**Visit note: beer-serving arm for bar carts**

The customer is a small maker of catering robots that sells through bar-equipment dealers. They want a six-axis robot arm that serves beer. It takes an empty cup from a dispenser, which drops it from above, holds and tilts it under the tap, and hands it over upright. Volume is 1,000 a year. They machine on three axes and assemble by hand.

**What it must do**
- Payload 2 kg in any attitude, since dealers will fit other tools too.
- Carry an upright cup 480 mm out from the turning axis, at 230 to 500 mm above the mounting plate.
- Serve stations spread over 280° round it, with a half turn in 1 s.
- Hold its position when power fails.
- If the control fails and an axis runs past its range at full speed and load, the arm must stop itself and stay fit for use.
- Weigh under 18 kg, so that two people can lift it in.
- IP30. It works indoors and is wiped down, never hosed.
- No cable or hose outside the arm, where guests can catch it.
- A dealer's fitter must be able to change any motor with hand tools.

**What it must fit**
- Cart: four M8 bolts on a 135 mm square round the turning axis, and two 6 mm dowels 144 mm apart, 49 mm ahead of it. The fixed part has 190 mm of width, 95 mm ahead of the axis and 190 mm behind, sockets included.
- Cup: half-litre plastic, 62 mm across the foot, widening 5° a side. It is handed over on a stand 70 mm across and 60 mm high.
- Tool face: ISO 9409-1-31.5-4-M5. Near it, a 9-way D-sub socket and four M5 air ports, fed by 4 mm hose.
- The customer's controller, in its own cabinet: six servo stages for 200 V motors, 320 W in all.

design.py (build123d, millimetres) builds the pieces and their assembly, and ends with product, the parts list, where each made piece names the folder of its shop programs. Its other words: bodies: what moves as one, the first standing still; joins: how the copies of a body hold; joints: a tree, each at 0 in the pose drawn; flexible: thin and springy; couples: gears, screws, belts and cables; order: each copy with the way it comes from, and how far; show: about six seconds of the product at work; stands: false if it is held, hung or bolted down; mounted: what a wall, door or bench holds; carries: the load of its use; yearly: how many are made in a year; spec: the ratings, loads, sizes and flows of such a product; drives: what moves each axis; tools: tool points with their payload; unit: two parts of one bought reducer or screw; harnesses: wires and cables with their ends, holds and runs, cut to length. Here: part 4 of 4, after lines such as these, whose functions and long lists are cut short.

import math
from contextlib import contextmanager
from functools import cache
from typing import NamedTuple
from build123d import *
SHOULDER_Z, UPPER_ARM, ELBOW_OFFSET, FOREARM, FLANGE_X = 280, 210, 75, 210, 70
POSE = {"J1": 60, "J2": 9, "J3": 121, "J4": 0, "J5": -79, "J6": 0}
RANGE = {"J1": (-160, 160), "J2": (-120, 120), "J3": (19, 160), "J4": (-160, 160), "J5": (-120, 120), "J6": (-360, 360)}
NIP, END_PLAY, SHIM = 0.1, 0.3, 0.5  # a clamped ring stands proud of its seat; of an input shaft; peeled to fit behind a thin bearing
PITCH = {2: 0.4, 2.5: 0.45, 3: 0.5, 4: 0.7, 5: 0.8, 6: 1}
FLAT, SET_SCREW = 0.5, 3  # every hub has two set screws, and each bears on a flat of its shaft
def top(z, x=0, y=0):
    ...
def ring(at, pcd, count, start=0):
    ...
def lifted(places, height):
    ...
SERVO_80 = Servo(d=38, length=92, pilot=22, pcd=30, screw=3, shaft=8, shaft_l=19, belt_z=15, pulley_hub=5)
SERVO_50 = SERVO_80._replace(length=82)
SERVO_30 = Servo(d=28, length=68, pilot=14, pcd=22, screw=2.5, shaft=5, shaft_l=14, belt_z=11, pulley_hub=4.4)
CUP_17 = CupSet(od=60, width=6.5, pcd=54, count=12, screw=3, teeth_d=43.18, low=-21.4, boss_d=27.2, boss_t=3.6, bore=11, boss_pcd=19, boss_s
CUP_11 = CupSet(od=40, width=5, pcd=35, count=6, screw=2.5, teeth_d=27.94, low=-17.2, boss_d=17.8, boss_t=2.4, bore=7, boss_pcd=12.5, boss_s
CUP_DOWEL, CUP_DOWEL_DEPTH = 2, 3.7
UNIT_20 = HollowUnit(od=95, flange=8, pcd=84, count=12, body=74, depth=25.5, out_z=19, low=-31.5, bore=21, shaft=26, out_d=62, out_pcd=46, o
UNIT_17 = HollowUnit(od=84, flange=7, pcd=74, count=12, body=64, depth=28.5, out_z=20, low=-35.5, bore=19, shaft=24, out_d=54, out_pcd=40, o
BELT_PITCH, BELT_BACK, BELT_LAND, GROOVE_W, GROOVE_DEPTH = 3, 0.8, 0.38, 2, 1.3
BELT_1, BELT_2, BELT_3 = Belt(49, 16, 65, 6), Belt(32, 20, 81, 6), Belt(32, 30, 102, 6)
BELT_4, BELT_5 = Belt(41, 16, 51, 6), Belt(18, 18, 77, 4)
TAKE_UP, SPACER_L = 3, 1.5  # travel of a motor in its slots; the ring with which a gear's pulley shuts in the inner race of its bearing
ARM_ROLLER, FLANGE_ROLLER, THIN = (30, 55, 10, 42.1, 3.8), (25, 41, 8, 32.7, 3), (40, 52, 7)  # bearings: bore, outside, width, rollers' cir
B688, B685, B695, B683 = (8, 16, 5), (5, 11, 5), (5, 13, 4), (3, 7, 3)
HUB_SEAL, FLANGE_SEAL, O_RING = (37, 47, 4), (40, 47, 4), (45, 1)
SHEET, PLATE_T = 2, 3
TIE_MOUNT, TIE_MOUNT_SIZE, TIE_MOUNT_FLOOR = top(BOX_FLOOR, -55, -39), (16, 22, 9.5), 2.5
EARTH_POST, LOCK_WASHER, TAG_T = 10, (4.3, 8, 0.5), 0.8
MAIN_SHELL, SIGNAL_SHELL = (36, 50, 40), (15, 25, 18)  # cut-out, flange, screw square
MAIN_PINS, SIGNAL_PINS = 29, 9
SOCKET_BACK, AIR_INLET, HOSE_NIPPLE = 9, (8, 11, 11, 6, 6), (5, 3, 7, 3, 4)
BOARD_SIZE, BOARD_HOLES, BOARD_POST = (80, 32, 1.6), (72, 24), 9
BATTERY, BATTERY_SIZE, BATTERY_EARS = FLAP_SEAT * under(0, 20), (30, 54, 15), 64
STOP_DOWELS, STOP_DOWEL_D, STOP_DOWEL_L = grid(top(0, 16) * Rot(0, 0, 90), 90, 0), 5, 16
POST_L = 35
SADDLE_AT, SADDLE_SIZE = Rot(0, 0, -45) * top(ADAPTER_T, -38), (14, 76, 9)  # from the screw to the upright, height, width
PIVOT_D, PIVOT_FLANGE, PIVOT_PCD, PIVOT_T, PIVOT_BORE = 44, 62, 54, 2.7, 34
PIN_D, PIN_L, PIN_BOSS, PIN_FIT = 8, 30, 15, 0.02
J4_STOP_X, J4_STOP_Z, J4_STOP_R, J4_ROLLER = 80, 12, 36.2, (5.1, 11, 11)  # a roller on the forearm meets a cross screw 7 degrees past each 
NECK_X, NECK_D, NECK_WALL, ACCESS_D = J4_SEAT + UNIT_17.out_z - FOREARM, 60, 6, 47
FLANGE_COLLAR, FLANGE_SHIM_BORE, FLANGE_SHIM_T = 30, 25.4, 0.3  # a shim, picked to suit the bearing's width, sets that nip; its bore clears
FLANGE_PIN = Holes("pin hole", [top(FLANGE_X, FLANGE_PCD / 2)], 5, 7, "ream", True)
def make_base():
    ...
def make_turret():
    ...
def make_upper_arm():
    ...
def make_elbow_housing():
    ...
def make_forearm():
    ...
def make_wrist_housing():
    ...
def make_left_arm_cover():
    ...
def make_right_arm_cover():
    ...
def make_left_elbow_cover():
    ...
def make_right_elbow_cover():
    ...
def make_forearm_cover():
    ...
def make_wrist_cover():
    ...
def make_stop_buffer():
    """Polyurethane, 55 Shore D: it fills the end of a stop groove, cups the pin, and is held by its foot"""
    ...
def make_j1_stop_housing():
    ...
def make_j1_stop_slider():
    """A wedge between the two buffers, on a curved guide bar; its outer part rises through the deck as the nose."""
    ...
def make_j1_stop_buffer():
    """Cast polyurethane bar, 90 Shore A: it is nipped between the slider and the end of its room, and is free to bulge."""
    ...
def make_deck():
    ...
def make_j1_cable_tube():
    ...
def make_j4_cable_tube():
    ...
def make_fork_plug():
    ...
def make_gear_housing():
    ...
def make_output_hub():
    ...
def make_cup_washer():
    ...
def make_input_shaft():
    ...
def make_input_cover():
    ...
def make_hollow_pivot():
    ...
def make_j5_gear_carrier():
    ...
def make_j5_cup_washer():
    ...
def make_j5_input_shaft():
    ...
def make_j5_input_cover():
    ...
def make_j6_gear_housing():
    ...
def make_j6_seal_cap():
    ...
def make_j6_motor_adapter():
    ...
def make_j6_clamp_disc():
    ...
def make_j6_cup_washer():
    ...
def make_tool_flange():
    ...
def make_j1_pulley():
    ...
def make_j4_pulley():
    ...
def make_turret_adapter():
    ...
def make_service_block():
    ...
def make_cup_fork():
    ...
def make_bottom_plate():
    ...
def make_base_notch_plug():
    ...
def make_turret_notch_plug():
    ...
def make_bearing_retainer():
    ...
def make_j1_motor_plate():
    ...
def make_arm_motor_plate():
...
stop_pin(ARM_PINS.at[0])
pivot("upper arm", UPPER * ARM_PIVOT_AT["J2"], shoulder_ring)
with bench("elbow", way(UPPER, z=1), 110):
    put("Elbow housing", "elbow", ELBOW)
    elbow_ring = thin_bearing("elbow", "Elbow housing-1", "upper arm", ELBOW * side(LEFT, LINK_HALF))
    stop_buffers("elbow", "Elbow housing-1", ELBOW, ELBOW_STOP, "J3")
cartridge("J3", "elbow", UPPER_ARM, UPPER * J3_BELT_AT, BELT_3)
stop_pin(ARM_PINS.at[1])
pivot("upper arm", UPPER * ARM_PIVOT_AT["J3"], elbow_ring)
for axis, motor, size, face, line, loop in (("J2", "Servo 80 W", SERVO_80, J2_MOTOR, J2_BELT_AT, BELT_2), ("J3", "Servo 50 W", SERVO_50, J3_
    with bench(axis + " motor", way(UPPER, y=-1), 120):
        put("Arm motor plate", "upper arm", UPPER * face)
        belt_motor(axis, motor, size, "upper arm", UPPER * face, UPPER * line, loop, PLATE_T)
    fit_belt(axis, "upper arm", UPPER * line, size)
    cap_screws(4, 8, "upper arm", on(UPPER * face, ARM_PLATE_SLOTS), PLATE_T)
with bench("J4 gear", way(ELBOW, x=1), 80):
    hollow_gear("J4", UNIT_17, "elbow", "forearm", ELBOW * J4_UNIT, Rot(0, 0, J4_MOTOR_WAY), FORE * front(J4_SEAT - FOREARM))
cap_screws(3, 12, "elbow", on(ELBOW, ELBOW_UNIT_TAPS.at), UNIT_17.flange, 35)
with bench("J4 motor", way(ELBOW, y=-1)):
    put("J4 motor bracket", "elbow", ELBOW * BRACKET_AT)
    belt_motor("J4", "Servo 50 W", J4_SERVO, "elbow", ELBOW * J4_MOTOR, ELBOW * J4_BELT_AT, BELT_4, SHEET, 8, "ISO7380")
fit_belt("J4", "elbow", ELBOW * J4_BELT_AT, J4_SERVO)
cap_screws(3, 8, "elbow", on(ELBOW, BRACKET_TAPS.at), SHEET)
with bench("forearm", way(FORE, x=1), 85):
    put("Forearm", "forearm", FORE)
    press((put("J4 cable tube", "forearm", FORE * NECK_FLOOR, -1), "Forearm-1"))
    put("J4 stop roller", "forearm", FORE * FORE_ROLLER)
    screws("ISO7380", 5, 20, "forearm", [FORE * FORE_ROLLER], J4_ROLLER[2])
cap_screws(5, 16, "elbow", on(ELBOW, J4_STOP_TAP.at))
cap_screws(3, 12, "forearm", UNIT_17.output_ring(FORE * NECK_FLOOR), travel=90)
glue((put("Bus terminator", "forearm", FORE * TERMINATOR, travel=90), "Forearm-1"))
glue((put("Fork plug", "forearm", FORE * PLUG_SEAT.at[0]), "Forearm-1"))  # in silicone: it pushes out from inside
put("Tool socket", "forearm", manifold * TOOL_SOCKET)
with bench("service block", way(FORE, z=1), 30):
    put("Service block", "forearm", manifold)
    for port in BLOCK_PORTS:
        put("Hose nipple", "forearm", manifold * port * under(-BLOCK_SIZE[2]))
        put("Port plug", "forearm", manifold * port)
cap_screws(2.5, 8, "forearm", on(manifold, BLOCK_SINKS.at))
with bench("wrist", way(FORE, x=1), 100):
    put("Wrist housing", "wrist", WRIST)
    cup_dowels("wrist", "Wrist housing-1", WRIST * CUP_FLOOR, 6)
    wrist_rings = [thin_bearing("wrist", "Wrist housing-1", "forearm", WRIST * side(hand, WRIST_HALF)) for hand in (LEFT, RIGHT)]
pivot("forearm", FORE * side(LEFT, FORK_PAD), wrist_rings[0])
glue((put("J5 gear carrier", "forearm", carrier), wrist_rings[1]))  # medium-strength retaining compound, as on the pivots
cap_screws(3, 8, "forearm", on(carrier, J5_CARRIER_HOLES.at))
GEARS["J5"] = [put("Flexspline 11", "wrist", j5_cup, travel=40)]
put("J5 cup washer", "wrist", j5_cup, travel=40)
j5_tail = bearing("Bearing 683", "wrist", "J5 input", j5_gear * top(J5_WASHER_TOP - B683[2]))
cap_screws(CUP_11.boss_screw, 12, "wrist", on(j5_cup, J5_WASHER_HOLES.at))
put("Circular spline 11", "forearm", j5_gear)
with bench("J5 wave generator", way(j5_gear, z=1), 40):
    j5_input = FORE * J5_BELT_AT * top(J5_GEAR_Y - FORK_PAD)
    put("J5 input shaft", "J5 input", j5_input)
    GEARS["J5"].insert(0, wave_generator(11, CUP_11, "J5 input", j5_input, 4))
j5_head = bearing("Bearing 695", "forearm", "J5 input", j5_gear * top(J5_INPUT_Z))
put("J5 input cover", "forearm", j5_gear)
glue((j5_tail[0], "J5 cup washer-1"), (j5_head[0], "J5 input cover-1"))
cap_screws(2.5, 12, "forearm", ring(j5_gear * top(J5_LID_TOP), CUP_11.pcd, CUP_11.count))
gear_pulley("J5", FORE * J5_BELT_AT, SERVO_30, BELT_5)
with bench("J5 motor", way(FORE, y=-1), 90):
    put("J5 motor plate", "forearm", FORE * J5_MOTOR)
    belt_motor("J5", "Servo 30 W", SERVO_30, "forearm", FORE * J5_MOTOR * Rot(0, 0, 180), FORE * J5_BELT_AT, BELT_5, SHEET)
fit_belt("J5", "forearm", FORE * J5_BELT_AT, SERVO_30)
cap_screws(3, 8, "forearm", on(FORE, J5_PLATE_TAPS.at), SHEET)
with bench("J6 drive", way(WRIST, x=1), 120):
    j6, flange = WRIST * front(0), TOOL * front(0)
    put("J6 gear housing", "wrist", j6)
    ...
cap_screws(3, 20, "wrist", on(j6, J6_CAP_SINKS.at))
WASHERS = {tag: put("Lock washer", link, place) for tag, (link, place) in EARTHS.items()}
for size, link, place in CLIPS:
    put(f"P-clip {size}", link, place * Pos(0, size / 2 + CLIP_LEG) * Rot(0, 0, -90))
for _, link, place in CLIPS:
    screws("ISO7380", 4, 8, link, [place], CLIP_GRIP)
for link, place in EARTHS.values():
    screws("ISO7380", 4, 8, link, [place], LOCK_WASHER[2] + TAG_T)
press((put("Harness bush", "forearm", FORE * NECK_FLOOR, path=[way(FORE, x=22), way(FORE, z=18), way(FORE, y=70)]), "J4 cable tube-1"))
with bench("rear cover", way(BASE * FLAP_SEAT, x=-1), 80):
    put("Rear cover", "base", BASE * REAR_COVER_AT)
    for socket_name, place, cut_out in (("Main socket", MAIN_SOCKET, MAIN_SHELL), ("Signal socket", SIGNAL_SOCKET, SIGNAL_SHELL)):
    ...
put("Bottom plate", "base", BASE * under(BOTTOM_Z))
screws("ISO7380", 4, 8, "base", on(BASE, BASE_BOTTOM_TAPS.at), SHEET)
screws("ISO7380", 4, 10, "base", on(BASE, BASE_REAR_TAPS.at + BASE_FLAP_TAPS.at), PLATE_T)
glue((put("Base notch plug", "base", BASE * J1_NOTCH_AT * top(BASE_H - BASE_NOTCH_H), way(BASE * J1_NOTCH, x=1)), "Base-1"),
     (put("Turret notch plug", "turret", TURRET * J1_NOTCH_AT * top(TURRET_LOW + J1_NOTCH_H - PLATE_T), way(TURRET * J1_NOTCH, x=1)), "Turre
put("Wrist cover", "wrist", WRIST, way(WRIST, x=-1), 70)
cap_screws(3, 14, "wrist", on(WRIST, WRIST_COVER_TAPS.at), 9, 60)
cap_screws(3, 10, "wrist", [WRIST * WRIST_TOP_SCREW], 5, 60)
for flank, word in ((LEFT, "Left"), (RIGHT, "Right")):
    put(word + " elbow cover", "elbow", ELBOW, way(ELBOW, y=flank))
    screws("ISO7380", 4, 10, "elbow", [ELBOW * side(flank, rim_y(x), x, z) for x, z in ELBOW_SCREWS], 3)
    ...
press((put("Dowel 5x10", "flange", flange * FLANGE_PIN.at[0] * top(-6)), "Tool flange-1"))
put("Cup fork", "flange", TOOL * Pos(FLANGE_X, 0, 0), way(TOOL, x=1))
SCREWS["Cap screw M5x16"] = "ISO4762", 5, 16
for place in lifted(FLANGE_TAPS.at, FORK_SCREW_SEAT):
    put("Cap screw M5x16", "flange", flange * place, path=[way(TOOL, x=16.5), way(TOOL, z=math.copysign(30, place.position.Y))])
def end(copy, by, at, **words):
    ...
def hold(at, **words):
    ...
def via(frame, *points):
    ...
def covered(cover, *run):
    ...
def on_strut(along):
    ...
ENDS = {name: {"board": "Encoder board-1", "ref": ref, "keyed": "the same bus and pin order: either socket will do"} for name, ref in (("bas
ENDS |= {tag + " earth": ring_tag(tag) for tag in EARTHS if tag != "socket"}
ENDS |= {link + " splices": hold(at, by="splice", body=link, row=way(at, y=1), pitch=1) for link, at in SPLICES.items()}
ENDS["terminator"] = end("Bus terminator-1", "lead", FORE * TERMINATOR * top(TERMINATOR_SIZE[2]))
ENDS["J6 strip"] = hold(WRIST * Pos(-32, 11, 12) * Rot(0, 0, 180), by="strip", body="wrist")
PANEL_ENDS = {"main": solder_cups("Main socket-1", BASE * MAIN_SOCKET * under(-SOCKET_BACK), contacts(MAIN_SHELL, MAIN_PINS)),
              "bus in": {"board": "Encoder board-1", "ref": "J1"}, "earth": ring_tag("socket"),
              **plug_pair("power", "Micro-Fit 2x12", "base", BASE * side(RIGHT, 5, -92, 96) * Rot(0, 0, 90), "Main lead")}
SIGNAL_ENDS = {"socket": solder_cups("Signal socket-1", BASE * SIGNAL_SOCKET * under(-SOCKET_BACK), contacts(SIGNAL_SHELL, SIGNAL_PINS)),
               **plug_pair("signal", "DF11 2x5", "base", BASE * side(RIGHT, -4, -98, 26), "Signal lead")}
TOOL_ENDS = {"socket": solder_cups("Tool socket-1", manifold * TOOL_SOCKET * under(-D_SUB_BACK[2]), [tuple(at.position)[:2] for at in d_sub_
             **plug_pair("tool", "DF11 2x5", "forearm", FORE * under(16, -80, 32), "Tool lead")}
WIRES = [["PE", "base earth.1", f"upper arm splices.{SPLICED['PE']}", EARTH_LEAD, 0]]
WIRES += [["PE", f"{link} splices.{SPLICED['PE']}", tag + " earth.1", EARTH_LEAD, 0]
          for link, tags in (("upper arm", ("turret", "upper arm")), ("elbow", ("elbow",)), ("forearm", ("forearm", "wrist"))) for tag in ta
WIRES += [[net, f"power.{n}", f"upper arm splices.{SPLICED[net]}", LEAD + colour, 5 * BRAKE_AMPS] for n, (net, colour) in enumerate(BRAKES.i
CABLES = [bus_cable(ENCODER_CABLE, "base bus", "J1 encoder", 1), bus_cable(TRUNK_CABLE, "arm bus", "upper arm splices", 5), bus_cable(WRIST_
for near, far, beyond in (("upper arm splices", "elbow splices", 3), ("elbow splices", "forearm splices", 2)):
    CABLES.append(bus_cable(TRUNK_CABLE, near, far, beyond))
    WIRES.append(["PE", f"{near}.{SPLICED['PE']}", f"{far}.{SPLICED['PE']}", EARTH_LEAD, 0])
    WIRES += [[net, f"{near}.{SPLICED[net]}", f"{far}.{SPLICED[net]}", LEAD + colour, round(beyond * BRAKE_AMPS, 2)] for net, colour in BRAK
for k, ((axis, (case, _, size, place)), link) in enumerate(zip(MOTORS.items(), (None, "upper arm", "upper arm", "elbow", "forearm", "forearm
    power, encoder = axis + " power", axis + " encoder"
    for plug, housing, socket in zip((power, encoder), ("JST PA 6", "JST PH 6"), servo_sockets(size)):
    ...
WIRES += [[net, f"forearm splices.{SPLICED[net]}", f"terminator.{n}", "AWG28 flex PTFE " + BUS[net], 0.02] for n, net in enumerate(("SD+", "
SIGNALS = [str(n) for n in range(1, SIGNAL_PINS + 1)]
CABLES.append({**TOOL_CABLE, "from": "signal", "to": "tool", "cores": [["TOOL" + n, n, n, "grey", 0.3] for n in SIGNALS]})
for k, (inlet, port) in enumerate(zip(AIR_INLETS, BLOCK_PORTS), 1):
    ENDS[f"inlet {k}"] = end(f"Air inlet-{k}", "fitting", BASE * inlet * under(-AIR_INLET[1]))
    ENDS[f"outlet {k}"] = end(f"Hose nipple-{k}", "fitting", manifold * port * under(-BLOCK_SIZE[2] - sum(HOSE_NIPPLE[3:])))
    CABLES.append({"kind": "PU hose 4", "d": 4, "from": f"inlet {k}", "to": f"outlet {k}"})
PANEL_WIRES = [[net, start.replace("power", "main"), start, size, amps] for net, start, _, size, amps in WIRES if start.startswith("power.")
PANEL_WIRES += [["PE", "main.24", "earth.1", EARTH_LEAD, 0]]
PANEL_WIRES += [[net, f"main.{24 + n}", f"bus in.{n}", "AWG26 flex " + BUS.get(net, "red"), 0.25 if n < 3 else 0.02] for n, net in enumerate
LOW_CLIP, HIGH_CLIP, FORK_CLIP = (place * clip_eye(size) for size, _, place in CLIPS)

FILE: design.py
HOLDS = {
    "base tie": hold(BASE * TIE_MOUNT * top(TIE_MOUNT_SIZE[2] + 6.8), tie="Tie mount-1"),
    "saddle": hold(adapter * SADDLE_AT * Pos(SADDLE_SIZE[0] + PLATE_T + 6.8, 0, SADDLE_SIZE[1] - 2) * Rot(0, -90, 0), tie="Cable saddle-1"),
    "low clip": hold(LOW_CLIP, by="P-clip 12-1"),
    "high clip": hold(HIGH_CLIP, by="P-clip 12-2"),
    "low tie": hold(on_strut(-14), tie="Elbow housing-1"),
    "high tie": hold(on_strut(10), tie="Elbow housing-1"),
    "bush": hold(FORE * Pos(NECK_X + NECK_WALL - 3, 0), by="Harness bush-1", after="Harness bush-1"),
    "fork clip": hold(FORK_CLIP, by="P-clip 5-1"),
    "wrist tie": hold(WRIST * Pos(-46.5, 6, 13.5), tie=MOTORS["J6"][0]),  # on the encoder's cap, which stays cool
}
RUNS = [
    # slack to draw the rear cover 45 mm off, for board and battery
    ["power", 110, "base tie"], ["signal", 80, "base tie"], ["base bus", 145, "base tie"], ["arm bus", 150, "base tie"], ["base earth", 105, "base tie"],
    ["inlet 1", 145, "base tie"], ["inlet 2", 140, "base tie"], ["inlet 3", 150, "base tie"], ["inlet 4", 150, "base tie"],
    ["base tie", 145, *via(BASE, (-20, -10, 28), (25, 5, 14)), "J1 power"], ["base tie", 140, *via(BASE, (-25, -40, 28), (15, -42, 12)), "J1 encoder"],
    # J1 and J4 twist loose strands in smooth acetal tubes; at J2, J3 and J5 the bundle bends in a braid
    ["base tie", 375, *via(BASE, (-24, -24, 28), (-22, 16, 22), (-2, 38, 22), (10, 16, 40), (0, 0, 70), (0, 0, 112), (0, 0, 180)), "saddle"],
    ["saddle", 55, "turret earth"],
    covered("braid", "saddle", 238, *via(TURRET, (-8, 22, 274), (2, 40, 282)), *via(UPPER, (16, 54, 0), (30, 58, -16), (18, 57, -36), (-6, 56, -40), (-26, 58, -24), (-27, 62, 2), (-8, 67, 36)), "low clip"),
    ["low clip", 43, "upper arm splices", 41, "high clip"],
    ["upper arm splices", 55, "upper arm earth"],
    *[covered("twisted", "upper arm splices", length, plug) for plug, length in (("J2 power", 55), ("J2 encoder", 45), ("J3 power", 65), ("J3 encoder", 55))],
    covered("braid", "high clip", 162, *via(UPPER, (3, 60, 190)), *via(ELBOW, (0, 42, -2), (4, 19, 18), (8, 18, 42)), "low tie"),
    ["low tie", 12, "elbow splices", 12, "high tie"],
    ["high tie", 42, "elbow earth"], covered("twisted", "high tie", 115, "J4 power"), covered("twisted", "high tie", 120, "J4 encoder"),
    ["high tie", 285, *via(ELBOW, (-28, 23, 101), (-55, 18, 98), (-72, 10, 78), (-58, 3, 57), (-32, 0, 60), (-8, 0, 73), (8, 0, 75)), "bush"],
    ["bush", 80, "tool"], ["bush", 55, "outlet 1"], ["bush", 64, "outlet 2"], ["bush", 62, "outlet 3"], ["bush", 67, "outlet 4"],
    ["bush", 37, "forearm splices"], ["forearm splices", 90, "forearm earth"],
    *[covered("twisted", "forearm splices", length, plug) for plug, length in (("J5 power", 38), ("J5 encoder", 45), ("terminator", 35))],
    ["forearm splices", 95, *via(FORE, (-78, 16, 2), (-70, 42, 0)), "fork clip"],
    covered("braid", "fork clip", 122, *via(FORE, (-27, 48, 0), (-9, 48, 0), (4, 36, 0), (-2, 21, 3), (-16, 15, 9)), "J6 strip"),
    ["J6 strip", 17, "wrist tie"], ["wrist tie", 32, "J6 power"], ["wrist tie", 26, "J6 encoder"], ["J6 strip", 25, "wrist earth"],
]
HARNESSES = [
    {"name": "Battery lead", "after": "Encoder board-1", "runs": [["pack", 45, "plug"]],
     "ends": {"pack": end("Battery pack-1", "lead", BASE * BATTERY * top(BATTERY_SIZE[2], 6, -22)), "plug": {"board": "Encoder board-1", "ref": "J4"}},
     "wires": [["CELL", "pack.1", "plug.1", "AWG26 red", 0.01], ["GND", "pack.2", "plug.2", "AWG26 black", 0.01]]},
    {"name": "Arm", "after": "P-clip 5-1", "ends": ENDS, "holds": HOLDS, "runs": RUNS, "wires": WIRES, "cables": CABLES},
    {"name": "Main lead", "after": "P-clip 5-1", "ends": PANEL_ENDS, "wires": PANEL_WIRES,
     "runs": [["main", 110, "power"], ["main", 65, "earth"], covered("twisted", "main", 60, "bus in")]},
    *[{"name": plug.title() + " lead", "after": after, "ends": ends, "runs": [["socket", length, plug]], "wires": [["TOOL" + n, "socket." + n, f"{plug}.{n}", "AWG28 flex grey", 0.3] for n in SIGNALS]}
      for plug, after, ends, length in (("signal", "P-clip 5-1", SIGNAL_ENDS, 85), ("tool", "Tool socket-1", TOOL_ENDS, 50))],
]


# ================================================================ assembly
def placed(piece, shape):
    return [at * shape for at in PLACES[piece]]


def fasteners(piece):
    return placed(piece, make_screw(*SCREWS[piece]))


def made(material, finish, *names):
    return {name: {"folder": name.lower().replace(" ", "_"), "material": material, "finish": finish} for name in names}


def bought(name, material, finish, grams, *threads):
    return {"bought": name, "material": material, "finish": finish, "grams": grams, "threads": [t for group in threads for t in group]}


def threads(places, d, depth, male=False, pitch=None):
    return [{"male": male, "d": d, "pitch": pitch or PITCH[d], "from": point(at), "to": point(at, z=-depth)} for at in places]


def servo_pieces(watts, servo, torque, grams, shaft_grams):
    name = f"AC servo motor {watts} W 200 V, {torque} N m, 7000 rpm at most, {servo.d} x {servo.length}, with shaft seal, 24 V spring brake and absolute encoder"
    return {f"Servo {watts} W case": bought(name, "aluminium", "black paint", grams - shaft_grams, threads(ring(top(0), servo.pcd, 4, 45), servo.screw, 6)),
            f"Servo {watts} W shaft": bought(name, "alloy steel", "bright steel", shaft_grams)}


def cup_pieces(size, cup, name, grams):
    return {f"Circular spline {size}": bought(name, "cast iron", "grey steel", 0.5 * grams), f"Flexspline {size}": bought(name, "alloy steel", "bright steel", 0.2 * grams),
            f"Wave generator {size}": bought(name, "bearing steel", "bright steel", 0.3 * grams, threads(cam_screws(cup, cup.hub_d / 2), cup.hub_screw, (cup.hub_d - cup.shaft) / 2))}


def unit_pieces(joint, unit, name, *grams):
    output, drive = (threads(holes.at, holes.d, holes.depth) for holes in unit_threads(unit))
    return {joint + " gear unit housing": bought(name, "alloy steel", "grey steel", grams[0]), joint + " gear unit output": bought(name, "bearing steel", "bright steel", grams[1], output),
            joint + " gear unit input": bought(name, "alloy steel", "bright steel", grams[2], drive)}


def bearing_pieces(piece, name, grams):
    return {f"{piece} {part} ring": bought(name, "bearing steel", "ground steel", share * grams) for part, share in (("outer", 0.6), ("inner", 0.4))}


def pulley_piece(servo, belt, flanged, grams):
    name = f"timing pulley HTD 3M, {belt.driver if flanged else belt.driven} teeth, {belt.width} mm belt, bore {servo.shaft}, {'flanged' if flanged else 'plain'}"
    return bought(name, "aluminium", "aluminium", grams, threads(lifted(pulley_screws(servo, belt, flanged), FLAT), SET_SCREW, pulley_screw_l(servo, flanged)))


def hinge(name, body, moves, at, axis, **words):
    return {"name": name, "type": "hinge", "on": body, "moves": moves, "at": point(at), "axis": axis, **words}


def pose(seconds, *angles):
    return {"move": {joint: angle - POSE[joint] for joint, angle in zip(POSE, angles)}, "seconds": seconds}


LINKS = ["base", "turret", "upper arm", "elbow", "forearm", "wrist", "flange"]
AXES = {"J1": (TURRET, UP), "J2": (UPPER, way(UPPER, y=1)), "J3": (ELBOW, way(ELBOW, y=1)), "J4": (FORE, way(FORE, x=1)), "J5": (WRIST, way(WRIST, y=1)), "J6": (TOOL, way(TOOL, x=1))}
# the link that carries the drive, the gear's ratio, rated and peak N m at the joint (the motor's at 70% efficiency, or what the gear and its screws bear if less), degrees a second
# The seals of the hollow units drag: J1 gives (0.255 x 49/16 - 0.36) x 50 = 21 N m, and J4 (0.16 x 41/16 - 0.27) x 50 = 7 N m.
DRIVES = {"J1": ("base", -50, 21, 63, 270), "J2": ("upper arm", 120, 34, 70, 202.5), "J3": ("upper arm", -120, 14.3, 40, 270),
          "J4": ("elbow", -50, 6.6, 20, 324), "J5": ("forearm", -100, 5, 9, 324), "J6": ("wrist", -100, 5, 9, 324)}

if __name__ == "__main__":
    assembly = Compound(children=[
        *placed("Base", make_base()),  # Base
        *placed("Bottom plate", make_bottom_plate()),  # Bottom plate
        *placed("Rear cover", make_rear_cover()),  # Rear cover
        *placed("Encoder board", make_encoder_board()),  # Encoder board
        *placed("Base notch plug", make_base_notch_plug()),  # Base notch plug
        *placed("Turret notch plug", make_turret_notch_plug()),  # Turret notch plug

        *placed("Deck", make_deck()),  # Deck
        *placed("J1 motor plate", make_j1_motor_plate()),  # J1 motor plate
        *placed("J1 pulley", make_j1_pulley()),  # J1 pulley
        *placed("Turret adapter", make_turret_adapter()),  # Turret adapter
        *placed("J1 cable tube", make_j1_cable_tube()),  # J1 cable tube
        *placed("Cable saddle", make_cable_saddle()),  # Cable saddle
        *placed("Turret", make_turret()),  # Turret
        *placed("Upper arm", make_upper_arm()),  # Upper arm
        *placed("Left arm cover", make_left_arm_cover()),  # Left arm cover
        *placed("Right arm cover", make_right_arm_cover()),  # Right arm cover
        *placed("Gear housing", make_gear_housing()),  # Gear housing
        *placed("Output hub", make_output_hub()),  # Output hub
        *placed("Bearing retainer", make_bearing_retainer()),  # Bearing retainer
        *placed("Cup washer", make_cup_washer()),  # Cup washer
        *placed("Input shaft", make_input_shaft()),  # Input shaft
        *placed("Input cover", make_input_cover()),  # Input cover
        *placed("Arm motor plate", make_arm_motor_plate()),  # Arm motor plate
        *placed("Hollow pivot", make_hollow_pivot()),  # Hollow pivot
        *placed("Elbow housing", make_elbow_housing()),  # Elbow housing
        *placed("Left elbow cover", make_left_elbow_cover()),  # Left elbow cover
        *placed("Right elbow cover", make_right_elbow_cover()),  # Right elbow cover
        *placed("J4 pulley", make_j4_pulley()),  # J4 pulley
        *placed("J4 motor bracket", make_j4_motor_bracket()),  # J4 motor bracket
        *placed("J4 cable tube", make_j4_cable_tube()),  # J4 cable tube
        *placed("Forearm", make_forearm()),  # Forearm
        *placed("Forearm cover", make_forearm_cover()),  # Forearm cover
        *placed("Fork plug", make_fork_plug()),  # Fork plug
        *placed("Service block", make_service_block()),  # Service block
        *placed("J5 motor plate", make_j5_motor_plate()),  # J5 motor plate
        *placed("J5 gear carrier", make_j5_gear_carrier()),  # J5 gear carrier
        *placed("J5 cup washer", make_j5_cup_washer()),  # J5 cup washer
        *placed("J5 input shaft", make_j5_input_shaft()),  # J5 input shaft
        *placed("J5 input cover", make_j5_input_cover()),  # J5 input cover
        *placed("Wrist housing", make_wrist_housing()),  # Wrist housing
        *placed("Wrist cover", make_wrist_cover()),  # Wrist cover
        *placed("J6 gear housing", make_j6_gear_housing()),  # J6 gear housing
        *placed("J6 motor adapter", make_j6_motor_adapter()),  # J6 motor adapter
        *placed("J6 seal cap", make_j6_seal_cap()),  # J6 seal cap
        *placed("J6 clamp disc", make_j6_clamp_disc()),  # J6 clamp disc
        *placed("J6 cup washer", make_j6_cup_washer()),  # J6 cup washer
        *placed("Tool flange", make_tool_flange()),  # Tool flange
        *placed("Cup fork", make_cup_fork()),  # Cup fork
        *placed("Servo 80 W case", make_servo_case(SERVO_80)),  # Servo 80 W case
        *placed("Servo 80 W shaft", make_servo_shaft(SERVO_80)),  # Servo 80 W shaft
        *placed("Servo 50 W case", make_servo_case(SERVO_50)),  # Servo 50 W case
        *placed("Servo 50 W shaft", make_servo_shaft(SERVO_50)),  # Servo 50 W shaft
        *placed("Servo 30 W case", make_servo_case(SERVO_30)),  # Servo 30 W case
        *placed("Servo 30 W shaft", make_servo_shaft(SERVO_30)),  # Servo 30 W shaft
        *placed("J1 gear unit housing", make_unit_housing(UNIT_20)),  # J1 gear unit housing
        *placed("J1 gear unit output", make_unit_output(UNIT_20)),  # J1 gear unit output
        *placed("J1 gear unit input", make_unit_input(UNIT_20)),  # J1 gear unit input
        *placed("J4 gear unit housing", make_unit_housing(UNIT_17)),  # J4 gear unit housing
        *placed("J4 gear unit output", make_unit_output(UNIT_17)),  # J4 gear unit output
        *placed("J4 gear unit input", make_unit_input(UNIT_17)),  # J4 gear unit input
        *placed("Circular spline 17", make_circular_spline(CUP_17)),  # Circular spline 17
        *placed("Flexspline 17", make_flexspline(CUP_17)),  # Flexspline 17
        *placed("Wave generator 17", make_wave_generator(CUP_17)),  # Wave generator 17
        *placed("Circular spline 11", make_circular_spline(CUP_11)),  # Circular spline 11
        *placed("Flexspline 11", make_flexspline(CUP_11)),  # Flexspline 11
        *placed("Wave generator 11", make_wave_generator(CUP_11)),  # Wave generator 11
        *placed("Arm roller bearing outer ring", make_roller_ring(ARM_ROLLER, True)),  # Arm roller bearing outer ring
        *placed("Arm roller bearing inner ring", make_roller_ring(ARM_ROLLER, False)),  # Arm roller bearing inner ring
        *placed("Flange roller bearing outer ring", make_roller_ring(FLANGE_ROLLER, True)),  # Flange roller bearing outer ring
        *placed("Flange roller bearing inner ring", make_roller_ring(FLANGE_ROLLER, False)),  # Flange roller bearing inner ring
        *placed("Thin bearing outer ring", make_bearing_ring(THIN, True)),  # Thin bearing outer ring
        *placed("Thin bearing inner ring", make_bearing_ring(THIN, False)),  # Thin bearing inner ring
        *placed("Bearing 688 outer ring", make_bearing_ring(B688, True)),  # Bearing 688 outer ring
        *placed("Bearing 688 inner ring", make_bearing_ring(B688, False)),  # Bearing 688 inner ring
        *placed("Bearing 685 outer ring", make_bearing_ring(B685, True)),  # Bearing 685 outer ring
        *placed("Bearing 685 inner ring", make_bearing_ring(B685, False)),  # Bearing 685 inner ring
        *placed("Bearing 695 outer ring", make_bearing_ring(B695, True)),  # Bearing 695 outer ring
        *placed("Bearing 695 inner ring", make_bearing_ring(B695, False)),  # Bearing 695 inner ring
        *placed("Bearing 683 outer ring", make_bearing_ring(B683, True)),  # Bearing 683 outer ring
        *placed("Bearing 683 inner ring", make_bearing_ring(B683, False)),  # Bearing 683 inner ring
        *placed("J1 belt", make_belt(BELT_1)),  # J1 belt
        *placed("J2 belt", make_belt(BELT_2)),  # J2 belt
        *placed("J3 belt", make_belt(BELT_3)),  # J3 belt
        *placed("J4 belt", make_belt(BELT_4)),  # J4 belt
        *placed("J5 belt", make_belt(BELT_5)),  # J5 belt
        *placed("Motor pulley 16", make_pulley(SERVO_80, BELT_1, True)),  # Motor pulley 16
        *placed("Motor pulley 30", make_pulley(SERVO_50, BELT_3, True)),  # Motor pulley 30
        *placed("Motor pulley 18", make_pulley(SERVO_30, BELT_5, True)),  # Motor pulley 18
        *placed("Motor pulley 20", make_pulley(SERVO_80, BELT_2, True)),  # Motor pulley 20
        *placed("Gear pulley 32", make_pulley(SERVO_80, BELT_2, False)),  # Gear pulley 32
        *placed("Gear pulley 18", make_pulley(SERVO_30, BELT_5, False)),  # Gear pulley 18
        *placed("Hub seal", make_lip_seal(HUB_SEAL)),  # Hub seal
        *placed("Flange seal", make_lip_seal(FLANGE_SEAL)),  # Flange seal
        *placed("O-ring", make_o_ring()),  # O-ring
        *placed("J1 stop housing", make_j1_stop_housing()),  # J1 stop housing
        *placed("J1 stop slider", make_j1_stop_slider()),  # J1 stop slider
        *placed("J1 stop buffer", make_j1_stop_buffer()),  # J1 stop buffer
        *placed("Stop buffer", make_stop_buffer()),  # Stop buffer
        *placed("J4 stop roller", make_sleeve(*J4_ROLLER)),  # J4 stop roller
        *placed("Spacer ring 8", make_sleeve(8.1, 10, SPACER_L)),  # Spacer ring 8
        *placed("Spacer ring 5", make_sleeve(5.1, 7, SPACER_L)),  # Spacer ring 5
        *placed("Dowel 4x12", make_sleeve(0, 4, 12)),  # Dowel 4x12
        *placed("Dowel 5x10", make_sleeve(0, FLANGE_PIN.d, 10)),  # Dowel 5x10
        *placed("Dowel 5x16", make_sleeve(0, STOP_DOWEL_D, STOP_DOWEL_L)),  # Dowel 5x16
        *placed("Hardened dowel 2x6", make_sleeve(0, CUP_DOWEL, 6)),  # Hardened dowel 2x6
        *placed("Hardened dowel 2x8", make_sleeve(0, CUP_DOWEL, 8)),  # Hardened dowel 2x8
        *placed("Hardened dowel 8x30", make_sleeve(0, PIN_D, PIN_L)),  # Hardened dowel 8x30
        *placed("Pivot shim", make_sleeve(THIN[0] + 0.1, PIVOT_D - 0.2, SHIM)),  # Pivot shim
        *placed("Flange shim", make_sleeve(FLANGE_SHIM_BORE, FLANGE_COLLAR, FLANGE_SHIM_T)),  # Flange shim
        *placed("Lock washer", make_sleeve(*LOCK_WASHER)),  # Lock washer
        *placed("Earth post", make_standoff(4, EARTH_POST, 7)),  # Earth post
        *placed("Standoff M4x35", make_standoff(4, POST_L, 7)),  # Standoff M4x35
        *placed("Board post", make_standoff(3, BOARD_POST)),  # Board post
        *placed("Tie mount", make_tie_mount()),  # Tie mount
        *placed("P-clip 12", make_p_clip(TRUNK_CLIP)),  # P-clip 12
        *placed("P-clip 5", make_p_clip(WRIST_CLIP)),  # P-clip 5
        *placed("Main socket", make_panel_socket(MAIN_SHELL, MAIN_PINS)),  # Main socket
        *placed("Signal socket", make_panel_socket(SIGNAL_SHELL, SIGNAL_PINS)),  # Signal socket
        *placed("Tool socket", make_tool_socket()),  # Tool socket
        *placed("Air inlet", make_fitting(*AIR_INLET)),  # Air inlet
        *placed("Air inlet nut", make_bulkhead_nut()),  # Air inlet nut
        *placed("Hose nipple", make_fitting(*HOSE_NIPPLE)),  # Hose nipple
        *placed("Harness bush", make_harness_bush()),  # Harness bush
        *placed("Port plug", make_port_plug()),  # Port plug
        *placed("Battery pack", make_battery_pack()),  # Battery pack
        *placed("Bus terminator", make_terminator()),  # Bus terminator
        *fasteners("Set screw M2x4"),  # Set screw M2x4
        *fasteners("Set screw M3x4"),  # Set screw M3x4
        *fasteners("Set screw M3x5"),  # Set screw M3x5
        *fasteners("Set screw M3x8"),  # Set screw M3x8
        *fasteners("Cap screw M2.5x6"),  # Cap screw M2.5x6
        *fasteners("Cap screw M2.5x8"),  # Cap screw M2.5x8
        *fasteners("Cap screw M2.5x12"),  # Cap screw M2.5x12
        *fasteners("Cap screw M3x8"),  # Cap screw M3x8
        *fasteners("Cap screw M3x10"),  # Cap screw M3x10
        *fasteners("Cap screw M3x12"),  # Cap screw M3x12
        *fasteners("Cap screw M3x14"),  # Cap screw M3x14
        *fasteners("Cap screw M3x16"),  # Cap screw M3x16
        *fasteners("Cap screw M3x20"),  # Cap screw M3x20
        *fasteners("Cap screw M4x8"),  # Cap screw M4x8
        *fasteners("Cap screw M4x10"),  # Cap screw M4x10
        *fasteners("Cap screw M4x12"),  # Cap screw M4x12
        *fasteners("Cap screw M4x14"),  # Cap screw M4x14
        *fasteners("Cap screw M4x16"),  # Cap screw M4x16
        *fasteners("Cap screw M5x12"),  # Cap screw M5x12
        *fasteners("Cap screw M5x16"),  # Cap screw M5x16
        *fasteners("Cap screw M6x40"),  # Cap screw M6x40
        *fasteners("Button screw M2.5x16"),  # Button screw M2.5x16
        *fasteners("Button screw M3x5"),  # Button screw M3x5
        *fasteners("Button screw M3x6"),  # Button screw M3x6
        *fasteners("Button screw M4x6"),  # Button screw M4x6
        *fasteners("Button screw M4x8"),  # Button screw M4x8
        *fasteners("Button screw M4x10"),  # Button screw M4x10
        *fasteners("Button screw M4x16"),  # Button screw M4x16
        *fasteners("Button screw M4x25"),  # Button screw M4x25
        *fasteners("Button screw M5x20"),  # Button screw M5x20
    ])

product = {
    "name": "Six-axis beer-serving robot arm",
    "yearly": 1000,
    "pieces": {
        **made("aluminium A356", "white paint", "Base", "Turret", "Upper arm", "Elbow housing", "Forearm", "Wrist housing"),  # A356-T6
        **made("ABS V0", "white plastic", "Left arm cover", "Right arm cover", "Left elbow cover", "Right elbow cover", "Forearm cover", "Wrist cover"),
        **made("steel DC01", "white paint", "Rear cover", "Base notch plug", "Turret notch plug"),
        **made("steel DC01", "zinc steel", "Bottom plate", "J1 motor plate", "Arm motor plate", "J4 motor bracket", "J5 motor plate", "Cable saddle", "Bearing retainer"),
        **made("aluminium 6061-T6", "aluminium", "Deck", "Turret adapter", "Input cover", "J5 input cover", "J6 motor adapter"),
        **made("aluminium 6061-T6", "anodised aluminium", "J1 pulley", "J4 pulley"),
        **made("aluminium 7075-T6", "aluminium", "Gear housing", "Hollow pivot", "J5 gear carrier"),
        **made("aluminium 7075-T6", "black anodised aluminium", "J6 gear housing", "J6 seal cap", "Service block"),
        **made("steel C45", "bright steel", "Output hub", "Cup washer", "Input shaft", "J5 cup washer", "J5 input shaft", "J6 clamp disc", "J6 cup washer"),
        **made("steel C45", "blackened steel", "Tool flange"),
        **made("acetal (POM)", "white plastic", "J1 cable tube", "J4 cable tube"),
        **made("aluminium 6061-T6", "white paint", "Fork plug"),
        **made("acetal (POM)", "black plastic", "Cup fork"),
        **made("TPU", "black plastic", "Stop buffer"),
        **made("FR4", "green plastic", "Encoder board"),
        **made("aluminium 6061-T6", "aluminium", "J1 stop housing"),
        **made("alloy steel 42CrMo4", "zinc steel", "J1 stop slider"),
        **made("rubber PU", "black rubber", "J1 stop buffer"),
        **servo_pieces(80, SERVO_80, 0.255, 560, 20), **servo_pieces(50, SERVO_50, 0.16, 480, 20), **servo_pieces(30, SERVO_30, 0.095, 220, 7),
        **cup_pieces(17, CUP_17, "strain wave reducer, high-torque cup component set 17, 120 to 1, 51 N m average load, 70 N m peak", 150),
        **cup_pieces(11, CUP_11, "strain wave reducer, cup component set 11, 100 to 1, 5 N m, boss drilled to order for six M3 and two dowels", 50),
        **unit_pieces("J1", UNIT_20, "strain wave reducer, high-torque hollow unit 20, 50 to 1, 33 N m, bore 21", 938, 276, 120),
        **unit_pieces("J4", UNIT_17, "strain wave reducer, hollow unit 17, 50 to 1, 16 N m, bore 19", 680, 200, 120),
        **bearing_pieces("Arm roller bearing", "crossed roller bearing 30 x 55 x 10, split outer ring, 8.36 kN", 120),
        **bearing_pieces("Flange roller bearing", "crossed roller bearing 25 x 41 x 8, split outer ring, 3.83 kN", 50),
        **bearing_pieces("Thin bearing", "thin section ball bearing 40 x 52 x 7, radial, sealed, C3, 3.4 kN", 32),
        **bearing_pieces("Bearing 688", "sealed ball bearing 688-2RS, 8 x 16 x 5", 4), **bearing_pieces("Bearing 685", "ball bearing 685-ZZ, 5 x 11 x 5", 2),
        **bearing_pieces("Bearing 695", "sealed ball bearing 695-2RS, 5 x 13 x 4", 2.5), **bearing_pieces("Bearing 683", "sealed ball bearing 683-2RS, 3 x 7 x 3", 0.5),
        **{f"J{k + 1} belt": {**bought(f"timing belt HTD 3M, {b.width} wide, endless, {b.teeth * BELT_PITCH} long, {b.teeth} teeth", "rubber", "black rubber", round(b.teeth * b.width / 130, 1)), "flexible": True}
           for k, b in enumerate((BELT_1, BELT_2, BELT_3, BELT_4, BELT_5))},
        "Motor pulley 16": pulley_piece(SERVO_80, BELT_1, True, 5), "Motor pulley 30": pulley_piece(SERVO_50, BELT_3, True, 16), "Motor pulley 18": pulley_piece(SERVO_30, BELT_5, True, 5),
        "Motor pulley 20": pulley_piece(SERVO_80, BELT_2, True, 8), "Gear pulley 32": pulley_piece(SERVO_80, BELT_2, False, 11), "Gear pulley 18": pulley_piece(SERVO_30, BELT_5, False, 2.5),
        "Hub seal": bought("rotary shaft seal G 37 x 47 x 4, NBR", "rubber NBR", "black rubber", 4),
        "Flange seal": bought("rotary shaft seal G 40 x 47 x 4, NBR", "rubber NBR", "black rubber", 3),
        "O-ring": {"bought": "ORING 45x1"},
        "J4 stop roller": bought("polyurethane buffer roller on a steel bush, 5 x 11 x 11", "rubber", "black rubber", 2.5),
        **{f"Spacer ring {d}": bought(f"ground spacer ring {d} x {d + 2} x {SPACER_L}", "steel", "bright steel", grams) for d, grams in ((8, 0.3), (5, 0.2))},
        "Bus terminator": bought("RS-485 terminator, 120 ohm 0.25 W, potted, with two leads", "PBT", "black plastic", 0.4),
        "Harness bush": bought("slit, ribbed rubber cable bush 12 x 16 x 10", "rubber", "black rubber", 1.5),
        "Pivot shim": bought("laminated shim ring 40 x 44 x 0.8, peeled to fit", "steel", "bright steel", 1),
        "Flange shim": bought(f"precision shim ring {FLANGE_SHIM_BORE} x {FLANGE_COLLAR}, 0.26 to 0.41 thick in steps of 0.01, picked to fit", "steel", "bright steel", 0.5),
        "Lock washer": bought("toothed lock washer 4.3 x 8 x 0.5, DIN 6797", "steel", "zinc steel", 0.14),
        "Earth post": bought("hexagon standoff M4 x 10, male-female", "brass", "nickel", 3.5, threads([top(0)], 4, 7, True), threads([top(EARTH_POST)], 4, 9)),
        **{f"Hardened dowel {d}x{length}": bought(f"hardened dowel pin {d} m6 x {length}, steel, ISO 8734", "bearing steel", "ground steel", grams)
           for d, length, grams in ((CUP_DOWEL, 6, 0.15), (CUP_DOWEL, 8, 0.2), (PIN_D, PIN_L, 11.8))},
        **{"Dowel " + pin: {"bought": "ISO2338 " + pin} for pin in ("4x12", "5x10", "5x16")},
        "Standoff M4x35": bought("hexagon standoff M4 x 35, male-female", "steel", "zinc steel", 11, threads([top(0)], 4, 7, True), threads([top(POST_L)], 4, 9)),
        "Board post": bought("hexagon standoff M3 x 9, tapped through", "brass", "nickel", 1.5, threads([top(BOARD_POST)], 3, BOARD_POST)),
        **{f"P-clip {d}": {**bought(f"nylon P-clip {d} mm, 10 wide, M4, black", "PA6", "black plastic", grams), "flexible": True} for d, grams in ((TRUNK_CLIP, 0.95), (WRIST_CLIP, 0.5))},
        "Tie mount": bought("screw-on cable tie mount 22 x 16, M4", "PA6", "white plastic", 2),
        "Main socket": bought("round flange socket, 29 contacts, 250 V 10 A, earthed shell, clip-in insert", "aluminium", "nickel", 70),
        "Signal socket": bought("round flange socket, 9 contacts, 60 V 1 A, clip-in insert", "aluminium", "nickel", 14),
        "Tool socket": bought("D-sub socket, 9 contacts with solder cups, 60 V 3 A", "PBT", "black plastic", 5),
        "Air inlet": bought("bulkhead union M8 x 0.75 for 4 mm air tube, 10 bar", "brass", "nickel", 9, threads([top(0)], *AIR_INLET[:2], True, 0.75)),
        "Air inlet nut": bought("panel nut M8 x 0.75", "brass", "nickel", 3, threads([top(4)], 8, 4, False, 0.75)),
        "Hose nipple": bought("barb fitting M5 for 4 mm air tube, 10 bar", "brass", "nickel", 1.7, threads([top(0)], 5, 3, True)),
        "Port plug": bought("threaded dust plug M5", "HDPE", "#a01820 plastic", 0.2, threads([top(0)], 5, 3, True)),
        "Battery pack": bought("lithium battery pack 3.6 V, 2 x AA with fuse, in a case with lugs and a lead", "ABS", "black plastic", 45),
        **{piece: {"bought": f"{standard} M{d}x{length}"} for piece, (standard, d, length) in SCREWS.items()},
    },
    "bodies": BODIES,
    "joins": JOINS,
    "joints": [*[hinge(j, LINKS[k], LINKS[k + 1], *AXES[j], range=[end - POSE[j] for end in RANGE[j]]) for k, j in enumerate(AXES)],
               *[hinge(j + " input", DRIVES[j][0], j + " input", *AXES[j]) for j in PULLEYS],
               *[hinge(j + " motor", DRIVES[j][0], j + " motor", MOTORS[j][3], AXES[j][1]) for j in AXES]],
    "couples": [*[{"follows": j + (" input" if j in PULLEYS else " motor"), "drive": j, "ratio": DRIVES[j][1], "between": GEARS[j], "unit": True} for j in AXES],
                *[{"follows": j + " motor", "drive": j + " input", "between": PULLEYS[j], "belt": j + " belt-1"} for j in PULLEYS]],
    "drives": [{"joint": j, "by": MOTORS[j][:2], "rated": rated, "peak": peak, "speed": speed, "brake": True} for j, (_, _, rated, peak, speed) in DRIVES.items()],
    "tools": [{"on": "Tool flange-1", "at": point(TOOL, FLANGE_X), "payload_kg": 2}],
    "harnesses": HARNESSES,
    "order": ORDER,
    "show": [pose(1.2, 110, 5, 112, 0, -27, 0),
             pose(1.6, -55, 41, 117, 0, -68, 0),
             pose(0.6, -55, 41, 117, 0, -68, 45),
             pose(1.2, -55, 45, 117, 0, -72, 0),
             pose(1.2, 45, 45, 75, 49, -41, -41),
             pose(0.8, *POSE.values())],
    "carries": [{"on": ["Cup fork-1"], "newtons": 20}],
    "stands": False,
    "mounted": ["Base-1"],  # on four M8 bolts and two dowels of the cart
    "spec": {"grams": 15100, "volts": 200, "watts": 320, "ip": 30},
}
